Schools that teach programming with the BBC micro:bit card need a small two-wheel robot car to put it in. Pupils aged ten and up build it from a kit, then program it to follow a taped line, avoid obstacles near either front corner, look around with an ultrasonic sensor, measure how far each wheel has turned and signal with coloured lights. Teachers want the working parts in view, and spare fixing holes for pupils' own additions.

The car runs indoors on smooth floors and tabletops. It is stored ready to drive in a tray. Cells are changed between lessons by pupils, with the card left in, and they must stay put when the car is carried upside down. Pupils have a screwdriver, pliers and a small spanner; they don't solder.

The seller is a small maker of electronics kits that supplies schools through dealers. Dealers need their margin, so the works cost is tight. There is no money for moulds or dies for this product, and two people pack all the kits.

| Need | Target or limit |
|---|---|
| Yearly volume | 2,000 |
| Size in use, leads included | 220 long, 190 wide, 150 mm high at most |
| Mass with cells and card | 700 g at most |
| Supply | 6 V from four AA cells (IEC R6) |
| Speed on a smooth level floor, fresh cells | 0.5 m/s or more |
| Wheel travel measurement | steps of 12 mm or finer |
| Line to follow | black tape, 20 mm wide |
| Aim of the ultrasonic sensor | 80° or more to each side |
| Cell change | no tools, card left in |
| Card to accept | 51.6 x 42 x 1.6 mm, 40 contacts at 1.27 mm, lamps facing up |
| Works cost, without card and cells | 35 euros at most |

# The design

**What the brief comes down to**

At the 700 g limit I allow 5% of the weight as rolling drag, 0.7 x 9.81 x 0.05 = 0.34 N, and 0.35 N more to gain 0.5 m/s in a second. With 33 mm wheel radius that is 0.69 x 0.033 / 2 = 0.011 N m a wheel. The drive is therefore easy. Room, the cell change and cost are harder.

**1. Two driven wheels and two ball casters**

Two wheels on one axle steer by their difference in speed and turn on the spot. Four driven wheels would scrub in turns. They would also add two 30 g motors and two 29 g wheels and save only 19 g of casters, taking my 630 g estimate to about 729 g, over the limit.

The cells go behind the axle: 92 g centred 52 mm back. The pan head and servo, about 27 g, sit 67.5 mm ahead. The car thus rests on its wheels and the rear caster. The front caster sits 3.5 mm off the floor and only catches the car when it brakes. If both casters touched, an uneven floor could unload the wheels. Both are the same bought caster; a 3.5 mm spacer lowers the rear one.

**2. Two decks, because one is too short**

On a single level the board with its card takes 81 mm of length, the battery case 68, the sweep of the pan head 56 and the gearboxes 42. That makes 247 mm against 220. So drive, cells and floor sensors go on a lower deck, with the servo and mainboard on an upper one 30 mm above it.

Both decks are 180 mm across, notched for wheels 145 mm apart. The notches are 68 mm long below and 62 above, because the wheel is narrower at the upper deck's height. Each leaves about 3 mm at the tyre's ends.

**3. Clear acrylic, one thickness, no tooling**

Moulded decks are ruled out by the tooling limit. Bent aluminium would hide the works and could short the boards. Laser-cut clear acrylic needs only a drawing. All nine acrylic shapes, twelve pieces a car, come from 3.5 mm sheet, so one stock serves everything and tabs fit common slots. The price is brittleness. I keep screw pull low, cut no threads in the acrylic and relieve the motor brackets' nut slots at their corners.

**4. Drive and wheel measurement**

A stock 48:1 gear motor gives 0.02 N m steady and 0.08 at stall, against the 0.011 needed. At 200 rpm a 66 mm wheel runs at 200 / 60 x π x 0.066 = 0.69 m/s unloaded. Drag of 0.34 N takes 0.0056 N m a motor, 7% of stall, leaving about 0.64 m/s.

The motor's shaft comes out at both ends: wheel outside, 20-slot disc inside. One slot is 207 / 20 = 10.4 mm of travel. The disc dips into a light fork that stands up through the lower deck. A single fork can't tell direction; the program knows which way it drives.

Each gearbox is screwed to an upright plate tabbed into both decks. One screw from below draws it down through a trapped locking nut.

**5. Reading a 20 mm line**

Three reflex sensors stand 17.5 mm apart. With the tape centred, its edge is 10 mm out and the outer sensors see bare floor. After 7.5 mm of drift an outer sensor meets the tape, while the middle one keeps it until 10 mm, so the line is never lost between two. Their lenses end 7.4 mm above the floor.

**6. Aiming the ultrasonic sensor**

A 9 g servo nominally turns 90° each way. Taking the 18 g head at 20 mm radius and 175 rad/s² (500°/s reached in 0.05 s), it needs 0.018 x 0.02² x 175 = 0.0013 N m; the servo gives 0.06 steady. The horn has 21 teeth, an odd number, so turning it end for end shifts it half a tooth. Fitted the better way, it sits at most 4.3° off centre. That leaves about 86° on the shorter side, if the servo gives its full 90°.

The sensor's cans push into an upright plate on a foot, which two cable ties lash to the horn. Two infrared sensors watch the front corners from curved slots, so pupils can turn them outward.

**7. Cells that stay in and come out by hand**

The bought case sits in a low cradle between stops, with 8 mm free above it. Left like that, it could lift over its 3.5 mm rear stop. A strap would have to be closed inside that 8 mm gap. Instead, an M3 thumb screw in a brass insert of the upper deck bears on the lid, reached from the rear under the card.

Backed off 13 turns from its seat, it lets the case rise 6 mm, clear of the stop and its 2.1 mm screw heads, and slide out rearward. Its head is then still 2.1 mm below the card's USB socket, so the card stays in. The front stop is three plies, 10.5 mm: more than the 8 mm of lift, so the case can't ride forward onto the slotted discs.

**8. Mainboard, power and leads**

With all three motors stalled they draw 1 + 1 + 0.7 = 2.7 A; lights and logic bring it to about 3.2 A. The slide switch is rated at only 0.3 A, so it commands transistors behind a 3.5 A resettable fuse. The servo has its own 5 V converter, so weak cells slow the head before they reset the card.

Twelve sensor, light and servo leads rise through one 20 mm hole, turn round the board's front edge and plug into a single row of headers. The ultrasonic sensor's lead arches over freely so that the head can turn. Motor and battery wires pass through a hole at each side. Two ties on the lower deck keep the pull of a cell change off the battery terminal.

**To make**
- Nine acrylic shapes: laser. Four 1.9 mm slots for the light boards are too narrow for our laser and are routed, with round corners.
- Mainboard and four light boards: two-layer FR4, soldered at the works.
- Brass insert: set hot in the upper deck at the works.
- Motor leads: soldered to the motors' tags at the works.
- Bought: motors, wheels, discs, casters, servo, sensor modules, battery case, brass spacers, screws, nuts, leads and ties.

**To assemble**
1. Lower deck: spacers, casters, cradle and stops.
2. Motors and discs on their brackets, then brackets into the deck.
3. Lights, then line and speed sensors; lay and tie the battery lead.
4. Upper deck with its sensors and servo, then the mainboard; plug in the leads.
5. Pan head on the centred servo, with a drop of glue at the sensor's cans, then wheels and the remaining ties; screw the motor and battery leads' ends into their terminals.
6. Battery case, thumb screw, and the card last.

For service, plugs pull off by hand and the mainboard lifts off once its six terminal wires and four screws are undone.

**Check against the brief**

| Target | Verdict |
|---|---|
| 220 x 190 x 150 mm | Met: about 198 with the head turned to its worst angle and the battery lead's coil at the rear; 171 over the tyres; about 133 at the lead's arch |
| 700 g | Met by estimate, 630 g; to be weighed |
| 6 V, four AA | Met: 4 x 1.5 V in series |
| 0.5 m/s | Met by calculation, 0.64 on fresh cells |
| 12 mm steps | Met, 10.4 |
| 20 mm tape | Met in spacing; sensing at 7.4 mm height to be tested |
| 80° each way | Not shown: about 86° at worst, but only with 90° from the servo. Its travel is to be measured, and another servo chosen if it gives under 84.3°; the lead's slack to be tested |
| Cells changed without tools, card in | Met by geometry; the lead's pay-out to be tested |
| Cells held upside down | Met by geometry: the screw's tip meets the lid 0.5 mm before its collar seats, so deck and cradle would have to differ by 4 mm to free the stop's 3.5 mm |
| Card | Met: 40-way socket, lamps up |
| No soldering by pupils, no moulds | Met |
| Spare fixing holes | Met: sixteen of 3.2 mm in the upper deck, ahead of the mainboard; two lie over the obstacle sensors and are free only when these are turned away |
| 2,000 a year | Not shown: 24,000 acrylic pieces and 8,000 routed slots; works and packing hours to be worked out |
| 35 euros | Not costed; parts and works hours must be priced before release; served by stock drive parts and modules, one sheet thickness and no tooling |

**Weak spots still open**
- The front caster meets a sharp ramp foot early. Above 3.5 / 81, about 1 in 23, it can lift the driven wheels.
- Acrylic may crack in a fall from a table. The seller has yet to say what drop the car must survive; the decks may need routed polycarbonate.
- A three-way sensor plug also fits a servo port, which puts 5 V on a 3.3 V lead. The sensors are rated for 5 V, but their signal may then put 5 V on a signal pin of the card that is made for 3.3 V. The servo ports' signal lines need a voltage limiter, and the ports need clear labels.
- Backing the thumb screw off more than four turns past its 13 would lift the card. Its head must shrink from 7.5 to 3 mm high, so that the screw leaves the insert first.
- The servo's small plastic gears won't like pupils holding the head against it. Whether to pay for metal ones is a question for the seller.

design.py (build123d, millimetres) builds the pieces and their assembly, and ends with product, the parts list, where each made piece names the folder of its shop programs. Its other words: bodies: what moves as one, the first standing still; joins: how the copies of a body hold; joints: a tree, each at 0 in the pose drawn; holds_by: the pair that keeps a setting, or hand, or load; stops: copies that meet at the end of a range; couples: gears, screws, belts and cables; rolls: how it runs on the floor; cables: drawn only; order: each copy with the way it comes from, and how far; show: about six seconds of the product at work; along: threaded on before the wire is fixed; yearly: how many are made in a year; spec: the ratings, loads, sizes and flows of such a product; drives: what moves each axis. Part 1 of 3:

FILE: design.py
"""Joy-Car: a two-wheel classroom robot for the micro:bit. The front is -y, the robot's left is +x."""
import math

from build123d import *


SIDES = (1, -1)  # left, right

# Fasteners, by thread: ISO 7045 head (across, high), ISO 4032 nut (across flats, high), pitch
PAN_HEAD = {2: (4, 1.6), 2.5: (5, 2.1), 3: (5.6, 2.4)}
NUT = {2.5: (5, 2), 3: (5.5, 2.4)}
THREAD_PITCH = {2: 0.4, 2.5: 0.45, 3: 0.5}
M2_HOLE, M25_HOLE, M3_HOLE = 2.5, 2.7, 3.2
LOCK_NUT = {2.5: (4.7, 4, 2.75), 3: (5.2, 4.4, 4)}  # ISO 10511: collar across at its foot and its top, height in all
SQUARE_NUT = (4, 1.2)  # DIN 562 M2: across flats, high
WASHER_D, WASHER_T = 6, 0.5  # ISO 7089 M2.5
SPACER_RING_T = 1.5
STUD, SPACER_AF, SPACER_THREAD = 6, 4.7, 6
TIE_W, TIE_T, TIE_HEAD = 2.5, 1, (3.6, 4.7, 5)
TIE_HOLE = 3.5
TIE_INSET = math.sqrt(TIE_HOLE**2 - TIE_W**2) / 2  # a strap drawn tight lies this far from the middle of its hole

# Levels
SHEET = 3.5  # every acrylic piece
TAB_PLAY, SLOT_PLAY = 0.4, 0.3  # round a tab, whose sheet varies too, and round a bought part
PCB = 1.6
CASTER_H = 14
DECK_GAP, BOARD_LIFT = 30, 10
LOWER_Z = CASTER_H + SHEET
LOWER_TOP = LOWER_Z + SHEET
UPPER_Z = LOWER_TOP + DECK_GAP
UPPER_TOP = UPPER_Z + SHEET
BOARD_Z = UPPER_TOP + BOARD_LIFT
BOARD_TOP = BOARD_Z + PCB

# Decks; bearings count from straight ahead
DECK_R, DECK_CORNER = 90, 3
NOTCH_X, LOWER_NOTCH, UPPER_NOTCH = 57, 68, 62
POST_X, POST_Y = 59, 49.5
RIM_SLOT_W = 3.2
LOWER_SLOT_R, LOWER_SLOTS = 82, [(10, 28)]
UPPER_SLOT_R, UPPER_SLOTS = 84.5, [(5, 25), (34, 55), (140, 161)]
GRID, SPARE_HOLES = 10, [(2, 1), (3, 1), (1, 2), (2, 2), (1, 4), (2, 4), (2, 5), (3, 5)]  # steps out and forward
HAND_MARKS = [(26, 62), (33, 62)]  # two holes that tell the upper deck's left side
BUNDLE_HOLE_D, BUNDLE_HOLE_Y = 20, 18.5
SONAR_HOLE_D, SONAR_HOLE_Y = 8, 1
POWER_HOLE_D, POWER_HOLE_X, POWER_HOLE_Y = 8, 45.5, 33
LINE_HOLE_D, LINE_HOLE_Y = 9, -5
FORK_WINDOW, PLUG_WINDOW = (13.4, -5, 14.5), (12, 23, 48)  # width, from y, to y
STAND_X, STAND_Y, STAND_TAB = 50, 40.5, 6
LASH_X, LASH_Y, LASH_HOLE = 8.5, -24, 3
LEAD_TIE_X, LEAD_TIE_Y, LEAD_TIE_WEB = 20, 6.5, 3  # where the battery's lead is tied to the lower deck
FIXED_SONAR_Y = -68  # where the sensor plate stands in the build without a servo

# Wheel: the stock one for the TT gear motor
TYRE_R, TYRE_W, TYRE_WALL = 33, 26, 2.2
TYRE_SHOULDER_R, TYRE_SHOULDER_Z, TYRE_BULGE_R = 31.8, 10.5, 28.5
TREAD_PITCHES, TREAD_RINGS, TREAD_RING_STEP, TREAD_SWEEP = 44, 5, 3.8, 3.2
GROOVE_W, RING_GROOVE_DEPTH, CROSS_GROOVE_DEPTH = 0.7, 0.7, 0.5
BEAD_GRIP = 0.8  # the beads are stretched onto their seats
RIM_W, FLANGE_R, FLANGE_T, FLANGE_ROOT, SEAT_R = 25, 26.5, 1.2, 1.6, 24.5
LIP_R, BARREL_R, RIM_WALL = 23, 21.5, 1.6
SPOKES, SPOKE_ROOT_R, SPOKE_TIP_W, SPOKE_FILLET = 5, 10.4, 5.4, 2.5
SPOKE_BACK, SPOKE_FACE, SPOKE_TIP_FACE, SPOKE_WALL = 19.5, 24.6, 22.8, 1.3
CUP_R, CUP_FLOOR, BOSS_R, BOSS_TOP = 9.2, 19, 4.5, 22
HUB_R, HUB_OUT, HUB_BORE_DEPTH, HUB_CORE_R = 4, 1.5, 8, 1.7
DRAFT = 1
DIMPLE_R, DIMPLE_D, DIMPLE_DEPTH = 15, 2, 0.7
AXLE_Z, WHEEL_X, WHEEL_TURN = TYRE_R, 72.5, -10

# Encoder disc: the stock one for that motor
DISC_D, DISC_T, DISC_HUB_D, DISC_HUB_H = 25, 1.6, 7.8, 6.5  # hub
DISC_SLOTS, DISC_SLOT_W, DISC_SLOT_R = 20, 1.2, (6.5, 10.5)  # the fork's beam passes at a radius of 8

# Gear motor; in its own frame the shaft is z and the motor lies at -x
GEARBOX_X = 44
GEARBOX_FRONT, GEARBOX_BACK, GEARBOX_W, GEARBOX_T, GEARBOX_WALL = -31.5, 10.5, 22.5, 13.5, 1.2
SHAFT_D, SHAFT_FLATS, SHAFT_OUT, SHAFT_IN = 5.4, 3.7, 9, 13.5  # the TT motor's double-flat shaft
BORE_PLAY, RIB_D, RIB_GRIP, RIB_Y = 0.04, 1, 0.05, 1.1  # a hub's ribs are so tight across the shaft that it goes on with about 70 N
MOTOR_BOLT_X, MOTOR_BOLT_Y = 7.7, 8.75
CASE_SCREW_X, CASE_SCREW_Y = -28.3, 8
CAN_D, CAN_FLATS, CAN_L, CAN_WALL, CAP_L, CAN_FACE, SLEEVE_L = 20, 15, 20, 0.7, 5, -4, 16  # a 130-size motor
ROTOR_SHAFT, GEAR_PIN, TAG_Y, TAG_L = 2, 2, 7, 2
MODULE, STAGES = 0.5, [(8, 32), (12, 24), (12, 24), (12, 36)]  # pinion and wheel, 48:1
GEAR_FACE, GEAR_GAP, BUSH_PLAY = 2.5, 0.2, 0.06
GEAR_Z = [GEARBOX_WALL + GEAR_GAP + k * (GEAR_FACE + GEAR_GAP) for k in range(4)]
PIN_A = -MODULE * sum(STAGES[3]) / 2
PIN_B = PIN_A - MODULE * sum(STAGES[2]) / 2
MOTOR_AXIS = PIN_A - MODULE * sum(STAGES[0]) / 2
CAP_END = CAN_FACE - CAN_L - CAP_L

# Motor bracket, and the slot for a screw with a trapped nut
BRACKET_X = GEARBOX_X - SHEET / 2
BRACKET_Y, BRACKET_L, BRACKET_TAB, BRACKET_SCREW_Y = 5, 36, 6, 13.5
BRACKET_TABS = [BRACKET_Y + way * (BRACKET_L - BRACKET_TAB) / 2 for way in SIDES]
BRACKET_H = DECK_GAP - SLOT_PLAY  # the upper deck rests on its spacers alone
BRACKET_SHAFT_HOLE, BRACKET_RELIEF = 8, (10, 4)
BRACKET_HEEL = (5, 8)  # long, high: a seat behind the rear tab, so that the screw pulls between two seats
T_SLOT_DEPTH, T_SLOT_NUT, T_SLOT_RELIEF = 12.5, 5.7, 1  # as on the sensor plate

# Battery case and its brackets
CASE_L, CASE_W, CASE_H, CASE_WALL, CASE_FRONT = 68, 64, 18.5, 1.5, 19.5
CELL_D, CELL_L, CELL_PITCH, CELL_BAY = 14.3, 50.3, 15.2, 14.6  # IEC R6 (AA)
CELL_START, CONTACT_T = 7, 0.4
CASE_LEAD_X, CASE_LEAD_Z = (-28, -26), 13
CASE_CORNER, CASE_PLAY = 2, 0.4
LID_HOOK_W, LID_HOOK_Z, LID_BARB = 5, 8, 0.4
CRADLE_STEM, FRONT_BAR, REAR_BAR = 16.5, (40, 12.3, 23.5), (70, 83.5, 97)  # width, from y, to y
FRONT_STOP_X, REAR_STOP_X = 12, 23.5
FRONT_STOP_Y = (FRONT_BAR[1] + CASE_FRONT - CASE_PLAY) / 2
REAR_STOP_Y = (REAR_BAR[2] + CASE_FRONT + CASE_L + CASE_PLAY) / 2
CASE_Z = LOWER_TOP + SHEET
FRONT_STOP_PLIES = 3  # higher than the case can lift, so that it never rides over onto the encoder discs
CASE_LIFT, CASE_DRAW = 6, 88  # for a change of cells, with the thumb screw backed off: over the heads of the rear stop's screws, and out
THUMB_Y = 75  # under the card, a thumb screw in the upper deck holds the case down behind its rear stop
THUMB_THREAD, THUMB_L, THUMB_COLLAR, THUMB_H = 3, 12, 6, 7.5  # DIN 464 M3 x 12
THUMB_HEAD, THUMB_GROOVES, THUMB_GROOVE = (12, 2.5), 34, 0.5  # its knurled head, across and high
INSERT_D, INSERT_L = 4, 3  # a short M3 heat-set insert and its hole
CASE_GRIP_Y, CASE_GRIP_W, CASE_GRIP_RIBS = 13, 10, 5

# Casters
FRONT_CASTER_Y, REAR_CASTER_Y = -81, 74.5
CASTER_D, CASTER_EAR_X, CASTER_EAR_D, CASTER_EAR_H, CASTER_CUP_H = 15.5, 7.5, 6, 9.5, 11.5
BALL_D, SMALL_BALL_D, SMALL_BALL_RISE = 12, 3, 4.5
BALL_Z = BALL_D / 2 - CASTER_H

# Servo; in its own frame the output is z and the ears' underside z = 0
PAN_Y, PAN = -67.5, 32
SERVO_L, SERVO_W, SERVO_NOSE, SERVO_WALL = 22.8, 12.2, 6.1, 0.8
SERVO_MID = SERVO_L / 2 - SERVO_NOSE
SERVO_EARS, SERVO_EAR_T, SERVO_EAR_PITCH, SERVO_THREAD = 32.3, 2.3, 28, 2
SERVO_DOWN, SERVO_SEAM, SERVO_UP, SERVO_COLLAR, SERVO_COLLAR_D = -15.9, -12.4, 6.3, 9.8, 11.8
SERVO_PLAY, SERVO_NOTCH = 0.4, (5, 1.4)  # the notch, wide and deep, lets the servo's lead down through the deck
SPLINE_D, SPLINE_TEETH, SPLINE_FOOT, SPLINE_TOP = 4.8, 21, 10.4, 13
SERVO_STAGES = [(9, 47, 0.2), (10, 38, 0.25), (8, 32, 0.3), (7, 23, 0.4)]  # pinion, wheel, module, 261:1
SERVO_GEAR_Z = [(0.2, 1.6), (1.8, 3), (3.2, 4.8), (5, 8.6)]
SERVO_PIN_D, SERVO_PIN_Y, SERVO_MOTOR_Y, SERVO_POST = 1.2, 6, 11.6, 1.2
SERVO_POSTS = [(a * (SERVO_W / 2 - SERVO_POST), SERVO_MID + b * (SERVO_L / 2 - SERVO_POST)) for a in SIDES for b in SIDES]
HORN_TOP, HORN_T, HORN_HUB_D, HORN_REACH, HORN_W = 14, 1.5, 7, 16, 5.3

# Pan head; in its own frame the axis is z and the foot's underside z = 0
HEAD_Z = UPPER_TOP + HORN_TOP
FOOT_W, FOOT_FRONT, FOOT_BACK, FOOT_CORNER, FOOT_CENTRE_HOLE = 53, -12, 9, 3, 5
HORN_TIE_X = 8
PLATE_Y, PLATE_W, PLATE_H, PLATE_TAB_X, PLATE_TAB = -7, 48, 24, 16.75, 5.5
SONAR_W, SONAR_H, SONAR_T, SONAR_Y, SONAR_Z = 45, 20, 1.2, -1.5, 16  # HC-SR04
EYE_D, EYE_L, EYE_X, EYE_BORE = 16, 12, 13, 13
MESH_PITCH, MESH_WIRE = 0.8, 0.25

# 2.54 mm headers and plugs
PITCH, PIN, PIN_OUT, PIN_TAIL, PIN_DRILL = 2.54, 0.64, 6, 3, 1
PLUG_L, PLUG_POCKET, CONTACT = 14, 7.5, 0.6  # a contact's bore is narrower than its pin
CONTACT_W, CONTACT_START = 1.7, 1
HEADER_SET_BACK = 1  # from an angled header's solder pins to its bar

# Infrared sensors; each has its origin at its screw
LINE_X, LINE_Y, LINE_W, LINE_FRONT, LINE_BACK = 17.5, -49.5, 10, -15, 25
COUPLER_Y, COUPLER_X, COUPLER_H, LINE_SPARE_HOLE_Y = -7, 2.2, 5.4, -12
SPEED_X, SPEED_Y, SPEED_W, SPEED_FRONT, SPEED_BACK, SPEED_BAR = 32, 19.5, 14, -23, 9, 5.5
FORK_L, FORK_W, FORK_H, FORK_GAP, FORK_BASE = 13, 6, 10.5, 5, 2.8
OBSTACLE_TURN, OBSTACLE_W, OBSTACLE_FRONT, OBSTACLE_BACK = 34, 16, -12, 30

# Light module; in its own frame the board lies flat with the deck's top at y = 0
LIGHT_X, LIGHT_Y = 47, 65.5
LIGHT_W, LIGHT_H, LIGHT_TAB, LIGHT_TAB_H, LIGHT_CORNER = 16, 14, 8, 3.3, 1.5
LIGHT_SLOT, LIGHT_SLOT_CORNER = (LIGHT_TAB + 1, PCB + SLOT_PLAY), 0.75
LAMP_X, LAMP_Y, LIGHT_HEADER_Y, LIGHT_TIE_REACH = 4.5, 9.7, 4.4, 3.5

# Mainboard
BOARD_W, BOARD_FRONT, BOARD_BACK, BOARD_EAR_D = 84, 7.5, 49, 6
BOARD_POST_X, BOARD_POST_Y = 39, (3.5, 53)
PORT_X, PORT_STEP, PORT_Y = -30.8, 3.6, 14.5  # first pin of the first port
PORTS = {"rear right light": 4, "front right light": 4, "front left light": 4, "rear left light": 4, "sonar": 4, "spare servo": 3, "servo": 3,
         "right speed": 3, "right line": 3, "middle line": 3, "right obstacle": 3, "left speed": 3, "left line": 3, "left obstacle": 3}
BREAKOUT_AT, BREAKOUT_PINS = (-1.5, 27.5), 20
JUMPER_AT, SWITCH_AT = (38.3, 11.8), (38.6, 20.4)
SWITCH_L, SWITCH_W, SWITCH_H, SWITCH_TRAVEL, SWITCH_PITCH = 8.6, 4.4, 3.6, 2, 2
BUZZER_AT, BUZZER_D, BUZZER_H, BUZZER_PITCH = (-35, 30), 12, 7.5, 7.6
ZENER_AT, ZENER_PITCH, ZENER_DRILL = (31.5, 17.8), 7.62, 0.8
CAPACITOR_AT, CAPACITOR_D, CAPACITOR_H = (-37.3, 16), 8, 10.5
TERMINAL_X, TERMINAL_Y = 36, {"left motor": (1, 30.5), "battery": (1, 42), "right motor": (-1, 42)}
TERMINAL_PITCH, TERMINAL_FRONT, TERMINAL_BACK, TERMINAL_H, TERMINAL_DRILL, TERMINAL_WIRE_Z = 5, 4, 3.6, 10, 1.3, 3
SOCKET_Y, SOCKET_W, SOCKET_L, SOCKET_H, SOCKET_PEG_X, SOCKET_PEG_D = 37.5, 56.6, 10, 10.5, 26.5, 1.6
SOCKET_TAIL, SOCKET_FOOT = 3, 2.1
CARD_W, CARD_L, CARD_PITCH, CARD_WAYS = 51.6, 42, 1.27, 40  # BBC micro:bit edge connector
CARD_SEAT, CARD_LIFT, CARD_GRIP, BUTTON_X, BUTTON_Y = 1.5, 7.1, 0.04, 20, 23.5

# Wiring
WIRE_D, WIRE_PITCH = 1.4, 1.45
BUNDLE_FOOT_Y, BUNDLE_X, BUNDLE_Y, BUNDLE_TIE_Z, BUNDLE_D = 15.3, -4.8, -3, 86, 15.5
BUNDLE = {  # layer from the bundle's middle to the rear, place to the left, height under the deck, height of the crest
    "left obstacle": (-2, 2.2, 47, 99), "right obstacle": (-2, -2.2, 45, 103.5),
    "left line": (-1, 4.4, 48, 97), "servo": (-1, 0, 44, 99), "right line": (-1, -4.4, 48, 102),
    "left speed": (0, 4.4, 40, 95), "middle line": (0, 0, 46, 99), "right speed": (0, -4.4, 40, 101),
    "front left light": (1, 2.9, 41, 98), "front right light": (1, -2.9, 41, 100),
    "rear left light": (2, 2.9, 45.3, 95), "rear right light": (2, -2.9, 45.3, 95)}
LANE_X, LANE_Y = 36.5, (27, 13.5)  # leads from the rear run forward between the battery case and a motor bracket, and turn in ahead of the case
LEAD_TURN_X, LEAD_PASS_X, LEAD_PASS_Y, LEAD_PASS_Z = 24, 34.3, 19, 27  # the battery's pair turns aside at its ties and hugs the case's corners, clear of the encoder discs
HANK_AT, HANK_TURN, HANK_R = (9.5, 12.5, 104), 28, 4.4  # the sonar's spare lead, tied in a loop

CUT = Mode.SUBTRACT
BASE = (Align.CENTER, Align.CENTER, Align.MIN)
X, Y, Z = Vector(1, 0, 0), Vector(0, 1, 0), Vector(0, 0, 1)


def block(x, y, z, mode=Mode.ADD):
    """A box in the open part; x, y and z are each (from, to), or a width about the middle."""
    spans = [sorted(v) if isinstance(v, tuple) else (-v / 2, v / 2) for v in (x, y, z)]
    with Locations(tuple(low for low, _ in spans)):
        Box(*(high - low for low, high in spans), align=Align.MIN, mode=mode)


def rod(d, z, at=((0, 0),), mode=Mode.ADD):
    """Upright cylinders in the open part, over z = (from, to)."""
    with Locations(*[(x, y, min(z)) for x, y in at]):
        Cylinder(d / 2, abs(z[1] - z[0]), align=BASE, mode=mode)


def holes(d, at):
    """Round holes in the open sketch."""
    with Locations(*at):
        Circle(d / 2, mode=CUT)


def windows(width, height, at):
    """Rectangular holes in the open sketch."""
    with Locations(*at):
        Rectangle(width, height, mode=CUT)


def strip(width, y0, y1, corner):
    """A rounded bar across the middle of the open sketch."""
    with Locations((0, (y0 + y1) / 2)):
        RectangleRounded(width, y1 - y0, corner)


def pair(x, y):
    return [(side * x, y) for side in SIDES]


def four(x, y):
    return pair(x, -y) + pair(x, y)


def row(count, pitch=PITCH):
    return [(k - (count - 1) / 2) * pitch for k in range(count)]


def polar(r, angle):
    return r * math.cos(math.radians(angle)), r * math.sin(math.radians(angle))


def bearing(r, angle):
    """A place on a deck, so many degrees to the left of straight ahead."""
    return polar(r, angle - 90)


def frame(origin, x_dir, z_dir):
    return Plane(origin, x_dir, z_dir).location


def port_pins(name):
    """The pins of one of the mainboard's ports, from the front."""
    return [(PORT_X + PORT_STEP * list(PORTS).index(name), PORT_Y + k * PITCH) for k in range(PORTS[name])]


def terminal_pins(name):
    side, y = TERMINAL_Y[name]
    return [(side * TERMINAL_X, y + step) for step in row(2, TERMINAL_PITCH)]


BOARD_POSTS = [place for y in BOARD_POST_Y for place in pair(BOARD_POST_X, y)]
BREAKOUT_HOLES = [(BREAKOUT_AT[0] + x, BREAKOUT_AT[1]) for x in row(BREAKOUT_PINS)]
JUMPER_HOLES = [(JUMPER_AT[0] + x, JUMPER_AT[1] + y) for x in row(2) for y in row(3)]
SWITCH_HOLES = [(SWITCH_AT[0], SWITCH_AT[1] + y) for y in row(3, SWITCH_PITCH)]
BUZZER_HOLES = [(BUZZER_AT[0], BUZZER_AT[1] + y) for y in row(2, BUZZER_PITCH)]
ZENER_HOLES = [(ZENER_AT[0], ZENER_AT[1] + y) for y in row(2, ZENER_PITCH)]
SOCKET_TAILS = [(x, SOCKET_Y - SOCKET_TAIL + SOCKET_FOOT / 2) for x in row(CARD_WAYS, CARD_PITCH)]
SOCKET_PEGS = pair(SOCKET_PEG_X, SOCKET_Y + SOCKET_L / 2)
SERVO_SCREWS = [(0, PAN_Y + SERVO_MID + y) for y in row(2, SERVO_EAR_PITCH)]
CASTER_SCREWS = pair(CASTER_EAR_X, FRONT_CASTER_Y) + pair(CASTER_EAR_X, REAR_CASTER_Y)
LINE_SCREWS = [(x, LINE_Y) for x in row(3, LINE_X)]
BRACKET_SLOTS = [place for y in BRACKET_TABS for place in pair(BRACKET_X, y)]
LIGHT_SLOTS = four(LIGHT_X, LIGHT_Y - PCB / 2)


# ---------------------------------------------------------------- acrylic

def deck_sketch(notch, slot_r, slots):
    """A round deck with its wheel notches, rim slots, spacer holes and the slots for the motor brackets."""
    with BuildSketch() as deck:
        Circle(DECK_R)
        windows(DECK_R, notch, pair(NOTCH_X + DECK_R / 2, 0))
        fillet([v for v in deck.vertices() if abs(abs(v.Y) - notch / 2) < 0.01], DECK_CORNER)
        for start, end in slots:
            for side in SIDES:
                arc = Edge.make_three_point_arc(*(bearing(slot_r, side * angle) for angle in (start, (start + end) / 2, end)))
                SlotArc(arc, RIM_SLOT_W, mode=CUT)
        holes(M3_HOLE, four(POST_X, POST_Y))
        windows(SHEET + TAB_PLAY, BRACKET_TAB + TAB_PLAY, BRACKET_SLOTS)
    return deck.sketch


def make_lower_deck():
    with BuildPart() as deck:
        with BuildSketch():
            add(deck_sketch(LOWER_NOTCH, LOWER_SLOT_R, LOWER_SLOTS))
            holes(M25_HOLE, CASTER_SCREWS + LINE_SCREWS + pair(SPEED_X, SPEED_Y))
            holes(M3_HOLE, pair(BRACKET_X, BRACKET_SCREW_Y) + pair(FRONT_STOP_X, FRONT_STOP_Y) + [(0, FIXED_SONAR_Y)])
            holes(LINE_HOLE_D, [(x, LINE_HOLE_Y) for x, _ in LINE_SCREWS])
            for width, y0, y1 in (FORK_WINDOW, PLUG_WINDOW):
                windows(width, y1 - y0, pair(SPEED_X, (y0 + y1) / 2))
            with Locations(*LIGHT_SLOTS):
                RectangleRounded(*LIGHT_SLOT, LIGHT_SLOT_CORNER, mode=CUT)  # too narrow for the laser, so routed, with round corners
            holes(TIE_HOLE, [(x, y + way * (LIGHT_TIE_REACH + TIE_INSET)) for x, y in LIGHT_SLOTS for way in SIDES])
            windows(PLATE_TAB + TAB_PLAY, SHEET + TAB_PLAY, pair(PLATE_TAB_X, FIXED_SONAR_Y))
            windows(SHEET + TAB_PLAY, STAND_TAB + TAB_PLAY, four(STAND_X, STAND_Y))
            windows(LASH_HOLE, LASH_HOLE, pair(LASH_X, LASH_Y) + [place for y in row(2, LEAD_TIE_WEB + LASH_HOLE) for place in pair(LEAD_TIE_X, LEAD_TIE_Y + y)])
        extrude(amount=SHEET)
    return deck.part


def make_upper_deck():
    with BuildPart() as deck:
        with BuildSketch():
            add(deck_sketch(UPPER_NOTCH, UPPER_SLOT_R, UPPER_SLOTS))
            holes(M25_HOLE, BOARD_POSTS)
            holes(M3_HOLE, [place for out, ahead in SPARE_HOLES for place in pair(GRID * out, -GRID * ahead)] + HAND_MARKS)
            holes(BUNDLE_HOLE_D, [(0, BUNDLE_HOLE_Y)])
            holes(SONAR_HOLE_D, [(0, SONAR_HOLE_Y)])
            holes(POWER_HOLE_D, pair(POWER_HOLE_X, POWER_HOLE_Y))
            holes(INSERT_D, [(0, THUMB_Y)])  # for the thumb screw's insert
            windows(SERVO_W + SERVO_PLAY, SERVO_L + SERVO_PLAY, [(0, PAN_Y + SERVO_MID)])  # for a 9 g micro servo
            windows(SERVO_NOTCH[0], 2 * SERVO_NOTCH[1], [(0, PAN_Y - SERVO_NOSE - SERVO_PLAY / 2)])
            with Locations((0, PAN_Y + SERVO_MID)):
                SlotCenterToCenter(SERVO_EAR_PITCH, M2_HOLE, rotation=90, mode=CUT)  # the screws' ways open into the window and leave no thin wall
        extrude(amount=SHEET)
    return deck.part


def t_slot(x, nut_height):
    """In the open sketch, the way up from y = 0 for an M3 screw and its trapped nut."""
    windows(M3_HOLE, 2 * T_SLOT_DEPTH, [(x, 0)])
    windows(NUT[3][0] + SLOT_PLAY, nut_height + SLOT_PLAY, [(x, T_SLOT_NUT + (nut_height + SLOT_PLAY) / 2)])


def make_motor_bracket():
    """Lies flat: x runs to the rear from the axle, y up from the lower deck."""
    axle, back, (heel_l, heel_h) = AXLE_Z - LOWER_TOP, BRACKET_Y + BRACKET_L / 2, BRACKET_HEEL
    with BuildPart() as bracket:
        with BuildSketch():
            with Locations((BRACKET_Y, BRACKET_H / 2)):
                Rectangle(BRACKET_L, BRACKET_H)
            with Locations(*[(x, DECK_GAP / 2) for x in BRACKET_TABS]):
                Rectangle(BRACKET_TAB, DECK_GAP + 2 * SHEET)
            Polygon((back, 0), (back + heel_l, 0), (back + heel_l, heel_h - heel_l), (back, heel_h), align=None)
            windows(BRACKET_RELIEF[0], 2 * BRACKET_RELIEF[1], [(BOARD_POST_Y[0], DECK_GAP)])  # clears the board spacer's nut
            holes(BRACKET_SHAFT_HOLE, [(0, axle)])
            holes(M25_HOLE, [(MOTOR_BOLT_X, axle + way * MOTOR_BOLT_Y) for way in SIDES])
            t_slot(BRACKET_SCREW_Y, LOCK_NUT[3][2])
            holes(T_SLOT_RELIEF, [(BRACKET_SCREW_Y + x, T_SLOT_NUT + T_SLOT_RELIEF / 2) for x in row(2, NUT[3][0] + SLOT_PLAY)])  # no sharp corner beside the nut's ledges
        extrude(amount=SHEET)
    return bracket.part


def make_battery_cradle():
    with BuildPart() as cradle:
        with BuildSketch():
            strip(*FRONT_BAR, 1)
            strip(*REAR_BAR, DECK_CORNER)
            strip(CRADLE_STEM, FRONT_STOP_Y, REAR_STOP_Y, 1)
            holes(M3_HOLE, pair(FRONT_STOP_X, FRONT_STOP_Y))
            holes(M25_HOLE, pair(REAR_STOP_X, REAR_STOP_Y))
            holes(CASTER_EAR_D, pair(CASTER_EAR_X, REAR_CASTER_Y))  # round the caster's screw heads
        extrude(amount=SHEET)
    return cradle.part


def make_front_stop():
    with BuildPart() as stop:
        with BuildSketch():
            strip(FRONT_BAR[0], FRONT_BAR[1], CASE_FRONT - CASE_PLAY, 1)
            holes(M3_HOLE, pair(FRONT_STOP_X, FRONT_STOP_Y))
        extrude(amount=SHEET)
    return stop.part


def make_rear_stop():
    with BuildPart() as stop:
        with BuildSketch():
            strip(*REAR_BAR, DECK_CORNER)
            strip(REAR_BAR[0], REAR_BAR[1], REAR_STOP_Y, 1)
            with Locations((0, CASE_FRONT + CASE_L / 2)):
                RectangleRounded(CASE_W + 2 * CASE_PLAY, CASE_L + 2 * CASE_PLAY, CASE_CORNER, mode=CUT)  # leaves a lug on each side of the case
            holes(M25_HOLE, pair(REAR_STOP_X, REAR_STOP_Y))
        extrude(amount=SHEET)
    return stop.part


def make_caster_spacer():
    with BuildPart() as spacer:
        with BuildSketch() as outline:
            Circle(CASTER_D / 2)
            SlotCenterToCenter(2 * CASTER_EAR_X, CASTER_EAR_D + 1)
            fillet([v for v in outline.vertices() if abs(v.X) < CASTER_EAR_X - 0.1 and abs(v.Y) > 1], 0.5)
            holes(M25_HOLE, pair(CASTER_EAR_X, 0))
        extrude(amount=SHEET)
    return spacer.part


def make_servo_foot():
    with BuildPart() as foot:
        with BuildSketch():
            strip(FOOT_W, FOOT_FRONT, FOOT_BACK, FOOT_CORNER)
            holes(FOOT_CENTRE_HOLE, [(0, 0)])  # over the horn's screw
            holes(M3_HOLE, [(0, PLATE_Y)])
            holes(TIE_HOLE, four(HORN_TIE_X, HORN_W / 2 + TIE_INSET))
            windows(PLATE_TAB + TAB_PLAY, SHEET + TAB_PLAY, pair(PLATE_TAB_X, PLATE_Y))
        extrude(amount=SHEET)
    return foot.part


def make_sensor_plate():
    """Lies flat: y runs up from the foot."""
    with BuildPart() as plate:
        with BuildSketch():
            Rectangle(PLATE_W, PLATE_H, align=(Align.CENTER, Align.MIN))
            with Locations(*pair(PLATE_TAB_X, 0)):
                Rectangle(PLATE_TAB, 2 * SHEET)
            holes(EYE_D + SLOT_PLAY, pair(EYE_X, SONAR_Z - SHEET))  # for the HC-SR04's cans, pushed in with a drop of glue
            t_slot(0, NUT[3][1])
        extrude(amount=SHEET)
    return plate.part


# ---------------------------------------------------------------- wheel and encoder disc, bought

def shaft_sketch(more=0):
    """The gear motor's shaft with its two flats."""
    with BuildSketch() as section:
        Circle((SHAFT_D + more) / 2)
        Rectangle(SHAFT_FLATS + more, 2 * SHAFT_D, mode=Mode.INTERSECT)
    return section.sketch


def bore_sketch():
    """A hub's bore for that shaft, with two ribs on each flat and one on each round."""
    with BuildSketch() as section:
        add(shaft_sketch(BORE_PLAY))
        holes(RIB_D, four((SHAFT_FLATS - RIB_GRIP + RIB_D) / 2, RIB_Y) + [(0, way * (SHAFT_D - RIB_GRIP + RIB_D) / 2) for way in SIDES])
    return section.sketch


def spoke_prism(inset):
    """The star of the spokes, drafted from their backs to their faces, with one spoke along -y."""
    half = 180 / SPOKES
    tip_r = SEAT_R - 0.5
    tip = math.degrees(math.asin((SPOKE_TIP_W / 2 - inset) / tip_r))
    root_r = SPOKE_ROOT_R - inset / math.sin(math.radians(half - 12))
    corners = [polar(r, 2 * half * k - 90 + angle) for k in range(SPOKES) for r, angle in ((tip_r, -tip), (tip_r, tip), (root_r, half))]
    with BuildPart() as prism:
        with BuildSketch(Plane.XY.offset(SPOKE_BACK)) as star:
            Polygon(*corners, align=None)
            fillet([v for v in star.vertices() if math.hypot(v.X, v.Y) < tip_r - 1], SPOKE_FILLET + inset)
        extrude(amount=RIM_W - SPOKE_BACK, taper=2 * DRAFT)
    return prism.part


def spoke_dome(less):
    """What lies under the spokes' crowned faces, between the centre cup and the barrel."""
    inner, outer = (CUP_R + less, BARREL_R - 0.5) if less else (CUP_R + 0.5, SEAT_R - 0.7)
    with BuildPart() as dome:
        with BuildSketch(Plane.XZ):
            with BuildLine():
                crown = ThreePointArc((inner + 0.2, SPOKE_FACE - less), ((inner + outer) / 2, SPOKE_FACE - less - 0.4), (outer - 0.1, SPOKE_TIP_FACE - less))
                Polyline(crown @ 1, (outer, SPOKE_BACK), (inner, SPOKE_BACK), crown @ 0)
            make_face()
        revolve(axis=Axis.Z)
    return dome.part


def make_rim():
    """The inner flange lies on z = 0."""
    well = BARREL_R + RIM_WALL + 0.3
    barrel = [(LIP_R, 0), (FLANGE_R, 0), (FLANGE_R, FLANGE_T), (SEAT_R, FLANGE_ROOT), (SEAT_R, 4.5), (well, 6), (well, SPOKE_BACK - 1),
              (SEAT_R, SPOKE_BACK + 0.5), (SEAT_R, RIM_W - FLANGE_ROOT), (FLANGE_R, RIM_W - FLANGE_T), (FLANGE_R, RIM_W), (SEAT_R + 0.7, RIM_W),
              (SEAT_R + 0.5, RIM_W - 0.4), (LIP_R + 0.3, RIM_W - 0.4), (LIP_R - 0.1, SPOKE_BACK + 1.9), (BARREL_R + 0.1, SPOKE_BACK + 1.5),
              (BARREL_R, SPOKE_BACK), (BARREL_R + 0.4, 5), (LIP_R - 0.2, 3.5)]
    under = CUP_FLOOR - RIM_WALL
    hub = [(0, BOSS_TOP), (BOSS_R - 0.5, BOSS_TOP), (BOSS_R - 0.1, BOSS_TOP - 0.4), (BOSS_R, CUP_FLOOR), (CUP_R - 0.5, CUP_FLOOR), (CUP_R, SPOKE_FACE - 0.4),
           (CUP_R + 0.4, SPOKE_FACE - 0.05), (CUP_R + 1, SPOKE_FACE - 0.05), (CUP_R + 1.2, SPOKE_BACK), (CUP_R + 0.9, under), (HUB_R + 0.3, under), (HUB_R, -HUB_OUT), (0, -HUB_OUT)]
    spokes = spoke_prism(0) & spoke_dome(0)
    pockets = spoke_prism(SPOKE_WALL) & spoke_dome(RIM_WALL)
    with BuildPart() as rim:
        with BuildSketch(Plane.XZ):
            Polygon(*barrel, align=None)
            Polygon(*hub[::-1], align=None)
        revolve(axis=Axis.Z)
        add(spokes)
        add(pockets, mode=CUT)  # the spokes are hollow behind
        with Locations((0, 0, SPOKE_FACE - DIMPLE_DEPTH)):
            with PolarLocations(DIMPLE_R, SPOKES, start_angle=-90):
                Cone(DIMPLE_D / 2 - 0.3, DIMPLE_D / 2 + 0.3, 1, align=BASE, mode=CUT)
        with BuildSketch(Plane.XY.offset(-HUB_OUT)):
            add(bore_sketch())
        extrude(amount=HUB_BORE_DEPTH, mode=CUT)
        with Locations((0, 0, -HUB_OUT)):
            Cone(SHAFT_D / 2 + 0.3, SHAFT_FLATS / 2 - 0.2, 1, align=BASE, mode=CUT)  # lead-in
        with Locations((0, 0, HUB_BORE_DEPTH - HUB_OUT)):
            Cone(HUB_CORE_R, HUB_CORE_R - 0.2, BOSS_TOP - RIM_WALL - HUB_BORE_DEPTH + HUB_OUT, align=BASE, mode=CUT)
    return rim.part


def tyre_solid(sunk=0):
    """All that lies within the tyre's outer face, or within one so much below it."""
    side, bead = TYRE_W / 2 - sunk, RIM_W / 2 - FLANGE_T
    shoulder = (TYRE_SHOULDER_R - sunk, TYRE_SHOULDER_Z)
    with BuildPart() as solid:
        with BuildSketch(Plane.XZ):
            with BuildLine():
                crown = ThreePointArc((shoulder[0], -shoulder[1]), (TYRE_R - sunk, 0), shoulder)
                for way in SIDES:
                    wall = TangentArc((shoulder[0], way * shoulder[1]), (TYRE_BULGE_R, way * (side + 1.2 * sunk)), tangent=way * (crown % (way > 0)))
                    Polyline(wall @ 1, (FLANGE_R + 0.1, way * (RIM_W / 2 - 0.1)), (FLANGE_R, way * bead), (SEAT_R - BEAD_GRIP, way * (RIM_W / 2 - FLANGE_ROOT)), (SEAT_R - BEAD_GRIP, 0))
            make_face()
        revolve(axis=Axis.Z)
    return solid.part


def tyre_room():
    """The hollow between the beads."""
    bead = RIM_W / 2 - FLANGE_ROOT - TYRE_WALL
    corner = (TYRE_SHOULDER_R - TYRE_WALL + 0.3, TYRE_SHOULDER_Z - 1.2)
    with BuildPart() as room:
        with BuildSketch(Plane.XZ):
            with BuildLine():
                ThreePointArc((corner[0], -corner[1]), (TYRE_R - TYRE_WALL, 0), corner)
                for way in SIDES:
                    Polyline((corner[0], way * corner[1]), (TYRE_BULGE_R, way * (TYRE_W / 2 - TYRE_WALL - 0.3)), (FLANGE_R, way * (bead + 0.6)), (SEAT_R - BEAD_GRIP, way * bead), (0, way * bead), (0, 0))
            make_face()
        revolve(axis=Axis.Z)
    return room.part


def tyre_tread():
    """The solid tyre with its ring grooves and its S-shaped cross grooves."""
    reach = TYRE_W / 2 + 1
    with BuildPart() as groove:
        with BuildSketch(Plane.YZ.offset(TYRE_BULGE_R + 1)):
            with BuildLine():
                for edge in row(2, GROOVE_W * 1.1):
                    for way in SIDES:
                        ThreePointArc((edge, 0), (edge - way * TREAD_SWEEP * 0.75, way * reach / 2), (edge - way * TREAD_SWEEP, way * reach))
                for way in SIDES:
                    Line(*[(edge - way * TREAD_SWEEP, way * reach) for edge in row(2, GROOVE_W * 1.1)])
            make_face()
        extrude(amount=TYRE_R - TYRE_BULGE_R, dir=(1, 0, 0))
        add(tyre_solid(CROSS_GROOVE_DEPTH), mode=CUT)
    sag = (TYRE_R - TYRE_SHOULDER_R) / TYRE_SHOULDER_Z**2
    with BuildPart() as tread:
        add(tyre_solid())
        with BuildSketch(Plane.XZ):
            with Locations(*[(TYRE_R - sag * z**2, z) for z in row(TREAD_RINGS, TREAD_RING_STEP)]):
                Rectangle(2 * RING_GROOVE_DEPTH, GROOVE_W)
        revolve(axis=Axis.Z, mode=CUT)
        with PolarLocations(0, TREAD_PITCHES, start_angle=180 / TREAD_PITCHES):
            add(groove.part, mode=CUT)
    return tread.part


def make_tyre():
    """Its middle plane is z = 0."""
    with BuildPart() as tyre:
        add(tyre_tread())
        add(tyre_room(), mode=CUT)
    return tyre.part


def make_encoder_disc():
    with BuildPart() as disc:
        with BuildSketch():
            Circle(DISC_D / 2)
            with PolarLocations(sum(DISC_SLOT_R) / 2, DISC_SLOTS):
                Rectangle(DISC_SLOT_R[1] - DISC_SLOT_R[0], DISC_SLOT_W, mode=CUT)
        extrude(amount=DISC_T)
        with BuildSketch():
            Circle(DISC_HUB_D / 2)
        extrude(amount=DISC_HUB_H, taper=DRAFT)
        fillet([edge for edge in disc.edges().filter_by(GeomType.CIRCLE).filter_by_position(Axis.Z, 1, 2) if edge.radius < DISC_HUB_D], 0.5)
        extrude(bore_sketch(), amount=DISC_HUB_H, mode=CUT)
        with Locations((0, 0, DISC_HUB_H - 1)):
            Cone(SHAFT_FLATS / 2 - 0.2, SHAFT_D / 2 + 0.3, 1, align=BASE, mode=CUT)  # lead-in
    return disc.part

# ---------------------------------------------------------------- boards that the maker makes

def make_mainboard():
    with BuildPart() as board:
        with BuildSketch() as outline:
            with Locations((0, (BOARD_FRONT + BOARD_BACK) / 2)):
                Rectangle(BOARD_W, BOARD_BACK - BOARD_FRONT)
            with Locations(*pair(BOARD_POST_X, sum(BOARD_POST_Y) / 2)):
                SlotCenterToCenter(BOARD_POST_Y[1] - BOARD_POST_Y[0], BOARD_EAR_D, rotation=90)
            fillet([v for v in outline.vertices() if abs(v.X) < BOARD_POST_X and BOARD_FRONT - 0.1 < v.Y < BOARD_BACK + 0.1], 2)
            holes(M25_HOLE, BOARD_POSTS)
            holes(PIN_DRILL, [pin for name in PORTS for pin in port_pins(name)] + BREAKOUT_HOLES + JUMPER_HOLES + SWITCH_HOLES + BUZZER_HOLES)
            holes(TERMINAL_DRILL, [pin for name in TERMINAL_Y for pin in terminal_pins(name)])
            holes(ZENER_DRILL, ZENER_HOLES)
            holes(SOCKET_PEG_D + 0.1, SOCKET_PEGS)
        extrude(amount=PCB)
    return board.part


def make_light_board():
    with BuildPart() as board:
        with BuildSketch() as outline:
            Rectangle(LIGHT_W, LIGHT_H, align=(Align.CENTER, Align.MIN))
            fillet(outline.vertices().group_by(Axis.Y)[-1], LIGHT_CORNER)
            Rectangle(LIGHT_TAB, 2 * LIGHT_TAB_H)
            holes(1, pair(LIGHT_TAB / 2 + 0.3, 0.2))  # the router's reliefs beside the tab
            holes(TIE_HOLE, [(0, TIE_INSET)])
            holes(PIN_DRILL, [(x, LIGHT_HEADER_Y) for x in row(4)])
        extrude(amount=PCB)
    return board.part


# ---------------------------------------------------------------- gear motor, bought

def teeth_sketch(count, module, toward, pinion):
    """Involute stub teeth, shifted in favour of the pinion; a pinion turns a tooth toward its mate, a wheel a gap."""
    shift, alpha = 0.3 if pinion else -0.3, math.radians(20)
    pitch_r = module * count / 2
    base_r, root_r, tip_r = pitch_r * math.cos(alpha), pitch_r + module * (shift - 1.15), pitch_r + module * (shift + 0.85)

    def half(r):
        roll = math.acos(min(base_r / r, 1))
        return math.degrees((math.pi / 2 + 2 * shift * math.tan(alpha) - 0.15) / count + math.tan(alpha) - alpha - math.tan(roll) + roll)

    start_r = max(base_r, root_r)
    flank = [start_r, (start_r + tip_r) / 2, tip_r]
    step = 360 / count
    edges = []
    for k in range(count):
        angle = toward + step * (k if pinion else k + 0.5)
        for way in SIDES:
            edges.append(Edge.make_three_point_arc(*(polar(r, angle + way * half(r)) for r in flank)))
            if start_r > root_r:
                edges.append(Edge.make_line(*(polar(r, angle + way * half(r)) for r in (root_r, start_r))))
        edges.append(Edge.make_line(*(polar(tip_r, angle + way * half(tip_r)) for way in SIDES)))
        edges.append(Edge.make_line(polar(root_r, angle + half(root_r)), polar(root_r, angle + step - half(root_r))))
    return Face(Wire(edges))


def teeth(count, module, toward, pinion, z):
    """A toothed ring in the open part, over z = (from, to)."""
    extrude(Pos(0, 0, z[0]) * teeth_sketch(count, module, toward, pinion), amount=z[1] - z[0], dir=(0, 0, 1))


CASE_SCREWS = [(CASE_SCREW_X, way * CASE_SCREW_Y) for way in SIDES]


def gearbox_half(z):
    """The part of the gear case that lies over z = (from, to)."""
    with BuildPart() as half:
        block((GEARBOX_FRONT, GEARBOX_BACK), GEARBOX_W, (0, GEARBOX_T))
        fillet(half.edges().filter_by(Axis.Z), 2.5)
        chamfer(half.edges().group_by(Axis.Z)[-1], 0.5)
        with BuildSketch(Plane.XY.offset(GEARBOX_WALL)):
            with Locations((PIN_B / 2, 0)):
                SlotCenterToCenter(-PIN_B, MODULE * (STAGES[3][1] + 2) + 0.2)
            holes(5, CASE_SCREWS)
        extrude(amount=GEARBOX_T - 2 * GEARBOX_WALL, mode=CUT)
        rod(5, (GEAR_Z[3], GEARBOX_T - 1), [(PIN_B, 0)])
        rod(SHAFT_D + 0.1, (0, GEARBOX_T), mode=CUT)
        rod(GEAR_PIN, (0.4, GEARBOX_T - 0.4), [(PIN_A, 0)], CUT)
        rod(GEAR_PIN, (GEAR_Z[1], GEARBOX_T - 0.4), [(PIN_B, 0)], CUT)
        rod(M25_HOLE, (0, GEARBOX_T), [(MOTOR_BOLT_X, way * MOTOR_BOLT_Y) for way in SIDES], CUT)
        rod(2, (2, GEARBOX_T), CASE_SCREWS, CUT)
        rod(3.8, (GEARBOX_T - 2, GEARBOX_T), CASE_SCREWS, CUT)
        block(100, 100, z, Mode.INTERSECT)
    return half.part


def can_sketch(more=0):
    with BuildSketch() as section:
        Circle(CAN_D / 2 + more)
        Rectangle(CAN_FLATS + 2 * more, 2 * CAN_D, mode=Mode.INTERSECT)
    return section.sketch


def can_prism(more, z, x=0, mode=Mode.ADD):
    extrude(Pos(x, 0, z[0]) * can_sketch(more), amount=z[1] - z[0], dir=(0, 0, 1), mode=mode)


def make_gearbox_base():
    with BuildPart() as base:
        add(gearbox_half((0, GEARBOX_T / 2)))
        can_prism(GEARBOX_WALL, (-SLEEVE_L, 0), MOTOR_AXIS)
        block((GEARBOX_FRONT - 5, MOTOR_AXIS), 4.5, (-7, -1.5))  # lug
        rod(1.8, (-7, 0), [(GEARBOX_FRONT - 2.7, 0)], CUT)
        can_prism(0, (-SLEEVE_L, CAN_FACE), MOTOR_AXIS, CUT)
        rod(6.2, (CAN_FACE, GEARBOX_WALL), [(MOTOR_AXIS, 0)], CUT)
    return base.part


def make_gearbox_cover():
    with BuildPart() as cover:
        add(gearbox_half((GEARBOX_T / 2, GEARBOX_T)))
    return cover.part


def make_gearbox_pins():
    """The two steel gear pins and the two screws that close the case."""
    with BuildPart() as pins:
        rod(GEAR_PIN, (0.4, GEARBOX_T - 0.4), [(PIN_A, 0)])
        rod(GEAR_PIN, (GEAR_Z[1], GEARBOX_T - 0.4), [(PIN_B, 0)])
        rod(2, (3, GEARBOX_T - 2), CASE_SCREWS)
        rod(3.5, (GEARBOX_T - 2, GEARBOX_T - 0.6), CASE_SCREWS)
    return pins.part


def make_motor_can():
    """The drawn can with its two magnets and the front bush."""
    with BuildPart() as can:
        can_prism(0, (CAN_FACE - CAN_L, CAN_FACE))
        can_prism(-CAN_WALL, (CAN_FACE - CAN_L, CAN_FACE - CAN_WALL), mode=CUT)
        with BuildSketch(Plane.XY.offset(CAN_FACE - 16)):
            add(can_sketch(-CAN_WALL / 2))
            Circle(6.6, mode=CUT)
            Rectangle(CAN_D, 6, mode=CUT)
        extrude(amount=12)
        rod(6, (CAN_FACE, CAN_FACE + 1.6))
        rod(ROTOR_SHAFT + BUSH_PLAY, (CAN_FACE - 1, 0), mode=CUT)
    return can.part


def make_brush_cap():
    with BuildPart() as cap:
        can_prism(0, (CAP_END, CAN_FACE - CAN_L))
        can_prism(-1.2, (CAP_END + 1, CAN_FACE - CAN_L), mode=CUT)
        rod(9, (CAP_END - 2, CAP_END))
        with Locations((0, TAG_Y), (0, -TAG_Y)):
            block(2, 0.5, (CAP_END - TAG_L, CAP_END))  # solder tags
        with Locations((2.2, 0), (-2.2, 0)):
            block(0.3, 8, (CAP_END + 1, CAP_END + 4))  # brushes
        rod(ROTOR_SHAFT + BUSH_PLAY, (CAP_END - 2, CAP_END + 1), mode=CUT)
    return cap.part


def make_motor_rotor():
    with BuildPart() as rotor:
        with BuildSketch(Plane.XY.offset(CAN_FACE - 15)):
            Circle(6.3)
            with PolarLocations(5, 3):
                Rectangle(4, 1.6, mode=CUT)  # between the three wound poles
        extrude(amount=10)
        rod(4, (CAP_END + 1.1, CAN_FACE - CAN_WALL - 0.1))  # commutator and thrust sleeve
        rod(ROTOR_SHAFT, (CAP_END - 1.8, GEAR_Z[0] + GEAR_FACE))
    return rotor.part


def make_motor_pinion():
    with BuildPart() as pinion:
        teeth(STAGES[0][0], MODULE, 0, True, (-1, GEAR_Z[0] + GEAR_FACE))
        rod(ROTOR_SHAFT, (-1, GEARBOX_T), mode=CUT)
    return pinion.part


def make_motor_gear(stage):
    """The wheel of one stage with the pinion of the next."""
    wheel_toward, pinion_toward = [(180, 180), (0, 0), (180, 0)][stage]
    with BuildPart() as gear:
        teeth(STAGES[stage][1], MODULE, wheel_toward, False, (GEAR_Z[stage], GEAR_Z[stage] + GEAR_FACE))
        teeth(STAGES[stage + 1][0], MODULE, pinion_toward, True, (GEAR_Z[stage] + GEAR_FACE, GEAR_Z[stage + 1] + GEAR_FACE + GEAR_GAP / 2))
        rod(GEAR_PIN + BUSH_PLAY, (0, GEARBOX_T), mode=CUT)
    return gear.part


def make_output_shaft():
    with BuildPart() as shaft:
        extrude(Pos(0, 0, -SHAFT_IN) * shaft_sketch(), amount=SHAFT_IN + GEARBOX_T + SHAFT_OUT)
        chamfer(shaft.edges().group_by(Axis.Z)[0] + shaft.edges().group_by(Axis.Z)[-1], 0.3)
        rod(SHAFT_D, (GEAR_GAP - DISC_HUB_H, GEARBOX_T + 0.5))
        rod(6.6, (GEARBOX_WALL + 0.1, GEARBOX_T - GEARBOX_WALL - 0.1))  # thrust collar
        teeth(STAGES[3][1], MODULE, 180, False, (GEAR_Z[3], GEAR_Z[3] + GEAR_FACE))
    return shaft.part


# ---------------------------------------------------------------- servo, bought

def servo_shell(z, room):
    """A length of the servo's case, hollow over room = (from, to), with the ways for its four screws."""
    with BuildPart() as shell:
        with BuildSketch(Plane.XY.offset(z[0])):
            strip(SERVO_W, -SERVO_NOSE, SERVO_L - SERVO_NOSE, 0.7)
        extrude(amount=z[1] - z[0])
        with BuildSketch(Plane.XY.offset(room[0])):
            strip(SERVO_W - 2 * SERVO_WALL, SERVO_WALL - SERVO_NOSE, SERVO_L - SERVO_NOSE - SERVO_WALL, 0.2)
            holes(2, SERVO_POSTS)
        extrude(amount=room[1] - room[0], mode=CUT)
        rod(1, (SERVO_DOWN, 3), SERVO_POSTS, CUT)
        block(5, (-SERVO_NOSE - 1, 1 - SERVO_NOSE), (SERVO_SEAM - 0.8, SERVO_SEAM + 0.8), CUT)  # where the lead leaves
    return shell.part


def make_servo_top():
    with BuildPart() as top:
        add(servo_shell((0, SERVO_UP), (0, SERVO_UP - 1)))
        with BuildSketch():
            strip(SERVO_W, SERVO_MID - SERVO_EARS / 2, SERVO_MID + SERVO_EARS / 2, 1)
            windows(SERVO_W - 1, SERVO_L - 1, [(0, SERVO_MID)])
            holes(2.1, [(0, SERVO_MID + y) for y in row(2, SERVO_EAR_PITCH)])
            windows(1.1, 3, [(0, SERVO_MID + y) for y in row(2, SERVO_EAR_PITCH + 3)])
        extrude(amount=SERVO_EAR_T)
        with Locations(*pair(SERVO_W / 2 - 1.6, -SERVO_NOSE)):
            block(0.7, (-0.5, 0), (SERVO_EAR_T, SERVO_UP))  # ribs on the nose
        rod(SERVO_COLLAR_D, (SERVO_UP, SERVO_COLLAR))
        rod(5.8, (SERVO_UP, SERVO_COLLAR), [(0, SERVO_PIN_Y)])
        rod(10.2, (0, SERVO_GEAR_Z[3][1] + 0.2), mode=CUT)
        rod(4.2, (0, SERVO_GEAR_Z[3][1] + 0.2), [(0, SERVO_PIN_Y)], CUT)
        rod(SPLINE_D + 0.1, (0, SERVO_COLLAR), mode=CUT)
        rod(SERVO_PIN_D, (0, SERVO_COLLAR - 0.4), [(0, SERVO_PIN_Y)], CUT)
    return top.part


def make_servo_middle():
    with BuildPart() as middle:
        add(servo_shell((SERVO_SEAM, 0), (SERVO_SEAM, -1)))
        rod(SERVO_PIN_D + BUSH_PLAY, (-1, 0), mode=CUT)
        rod(SERVO_PIN_D, (-1, 0), [(0, SERVO_PIN_Y)], CUT)
        rod(3, (-1, 0), [(0, SERVO_MOTOR_Y)], CUT)
    return middle.part


def make_servo_bottom():
    with BuildPart() as bottom:
        add(servo_shell((SERVO_DOWN, SERVO_SEAM), (SERVO_DOWN + 1, SERVO_SEAM)))
        rod(1.8, (SERVO_DOWN, SERVO_DOWN + 0.7), SERVO_POSTS, CUT)
    return bottom.part


def make_servo_motor():
    """The motor's can, with the gear pin and the case's four long screws."""
    with BuildPart() as motor:
        with BuildSketch(Plane.XY.offset(-13)):
            with Locations((0, SERVO_MOTOR_Y)):
                Circle(5)
                Rectangle(10, 8, mode=Mode.INTERSECT)
        extrude(amount=12)
        rod(3, (-1, 0), [(0, SERVO_MOTOR_Y)])
        rod(0.8 + BUSH_PLAY, (-12.5, 0), [(0, SERVO_MOTOR_Y)], CUT)
        rod(6.3, (-11.1, -1.9), [(0, SERVO_MOTOR_Y)], CUT)
        rod(SERVO_PIN_D, (-1, SERVO_COLLAR - 0.4), [(0, SERVO_PIN_Y)])
        rod(1, (SERVO_DOWN + 0.7, 2.5), SERVO_POSTS)
        rod(1.7, (SERVO_DOWN + 0.1, SERVO_DOWN + 0.7), SERVO_POSTS)
    return motor.part


def make_servo_board():
    """The control board with its chip, and the potentiometer on its three legs under the output."""
    with BuildPart() as board:
        block(7.5, (-4.5, 15.5), (-13.8, -13))
        block(4, (0, 5), (-14.8, -13.8))
        block(8.5, 8.5, (-4.5, -1))
        rod(0.6, (-13, -4.5), [(x, 3) for x in row(3)])
        rod(SERVO_PIN_D + BUSH_PLAY, (-4, -1), mode=CUT)
    return board.part


def make_servo_rotor():
    count, _, module = SERVO_STAGES[0]
    with BuildPart() as rotor:
        rod(0.8, (-12.3, 1))
        rod(6, (-11, -2))
        teeth(count, module, -90, True, SERVO_GEAR_Z[0])
    return rotor.part


def make_servo_gear(stage):
    """The wheel of one stage with the pinion of the next."""
    wheel_toward, pinion_toward = [(90, -90), (90, 90), (-90, -90)][stage]
    (_, wheel, wheel_module), (pinion, _, pinion_module) = SERVO_STAGES[stage:stage + 2]
    with BuildPart() as gear:
        teeth(wheel, wheel_module, wheel_toward, False, SERVO_GEAR_Z[stage])
        teeth(pinion, pinion_module, pinion_toward, True, (SERVO_GEAR_Z[stage][1], SERVO_GEAR_Z[stage + 1][1] + 0.1))
        rod(SERVO_PIN_D + BUSH_PLAY, (0, SERVO_COLLAR), mode=CUT)
    return gear.part


def spline_ribs(turn, z, mode=Mode.ADD):
    """The horn's ribs, or the output's grooves for them, in the open part over z = (from, to)."""
    with PolarLocations(SPLINE_D / 2, SPLINE_TEETH, start_angle=turn):
        block(0.4, 0.3, z, mode)


def make_servo_output():
    _, count, module = SERVO_STAGES[3]
    with BuildPart() as output:
        teeth(count, module, 90, False, SERVO_GEAR_Z[3])
        rod(SERVO_PIN_D, (-3.8, SERVO_COLLAR))  # the potentiometer's shaft
        rod(SPLINE_D, (SERVO_GEAR_Z[3][1], SPLINE_TOP))
        spline_ribs(PAN, (SPLINE_FOOT, SPLINE_TOP), CUT)
        rod(2, (SPLINE_TOP - 5, SPLINE_TOP), mode=CUT)
    return output.part


def make_servo_horn():
    """Its top face is z = 0."""
    hub = SPLINE_FOOT - HORN_TOP
    tip = HORN_REACH - 2
    with BuildPart() as horn:
        with BuildSketch():
            Polygon((tip, -2), (tip, 2), (HORN_TIE_X + 2, HORN_W / 2), (-HORN_TIE_X - 2, HORN_W / 2), (-tip, 2), (-tip, -2), (-HORN_TIE_X - 2, -HORN_W / 2), (HORN_TIE_X + 2, -HORN_W / 2), align=None)
            with Locations(*pair(tip, 0)):
                Circle(2)
            holes(1, [place for x in range(6, HORN_REACH, 2) for place in pair(x, 0)])
        extrude(amount=-HORN_T)
        rod(HORN_HUB_D, (hub, 0))
        rod(SPLINE_D, (hub, SPLINE_TOP - HORN_TOP), mode=CUT)
        spline_ribs(0, (hub, SPLINE_TOP - HORN_TOP))
        rod(2.2, (hub, 0), mode=CUT)
    return horn.part


# ---------------------------------------------------------------- caster and battery case, bought

SMALL_BALL_R = math.sqrt(((BALL_D + SMALL_BALL_D) / 2 + 0.05) ** 2 - SMALL_BALL_RISE**2)


def make_caster_cup():
    """Its seat is z = 0."""
    with BuildPart() as cup:
        rod(CASTER_D, (-CASTER_CUP_H, 0))
        chamfer(cup.edges().sort_by(Axis.Z)[0], 1.5)
        rod(CASTER_EAR_D, (-CASTER_EAR_H, 0), pair(CASTER_EAR_X, 0))
        rod(2.5, (-CASTER_EAR_H + 2, 0), pair(CASTER_EAR_X, 0), CUT)
        with Locations((0, 0, BALL_Z)):
            Sphere(BALL_D / 2 + 0.1, mode=CUT)
        with PolarLocations(0, 4, start_angle=45):
            block((3, CASTER_D), SMALL_BALL_D, (BALL_Z + SMALL_BALL_RISE - 2.4, BALL_Z + SMALL_BALL_RISE + SMALL_BALL_D / 2), CUT)
    return cup.part


def make_caster_ball():
    with BuildPart() as ball:
        Sphere(BALL_D / 2)
    return ball.part


def make_caster_rollers():
    with BuildPart() as balls:
        with Locations((0, 0, BALL_Z + SMALL_BALL_RISE)):
            with PolarLocations(SMALL_BALL_R, 4, start_angle=45):
                Sphere(SMALL_BALL_D / 2)
    return balls.part


CELL_Z = CASE_WALL + CELL_D / 2
CELL_END = CELL_START + CELL_L
BULKHEAD = CELL_END + 4.5


def contact_plates(thickness, mode=Mode.ADD):
    """The five plates in the open part; their feet stand in slots of the case's floor."""
    z = (CASE_WALL - 0.9, CELL_Z + 4.5)
    with Locations(*pair(CELL_PITCH, CASE_WALL)):
        block(CELL_PITCH + 9, (0, thickness), z, mode)
    for x, width in ((0, CELL_PITCH + 9), *((x, 9) for x, _ in pair(1.5 * CELL_PITCH, 0))):
        block((x - width / 2, x + width / 2), (BULKHEAD - thickness, BULKHEAD), z, mode)
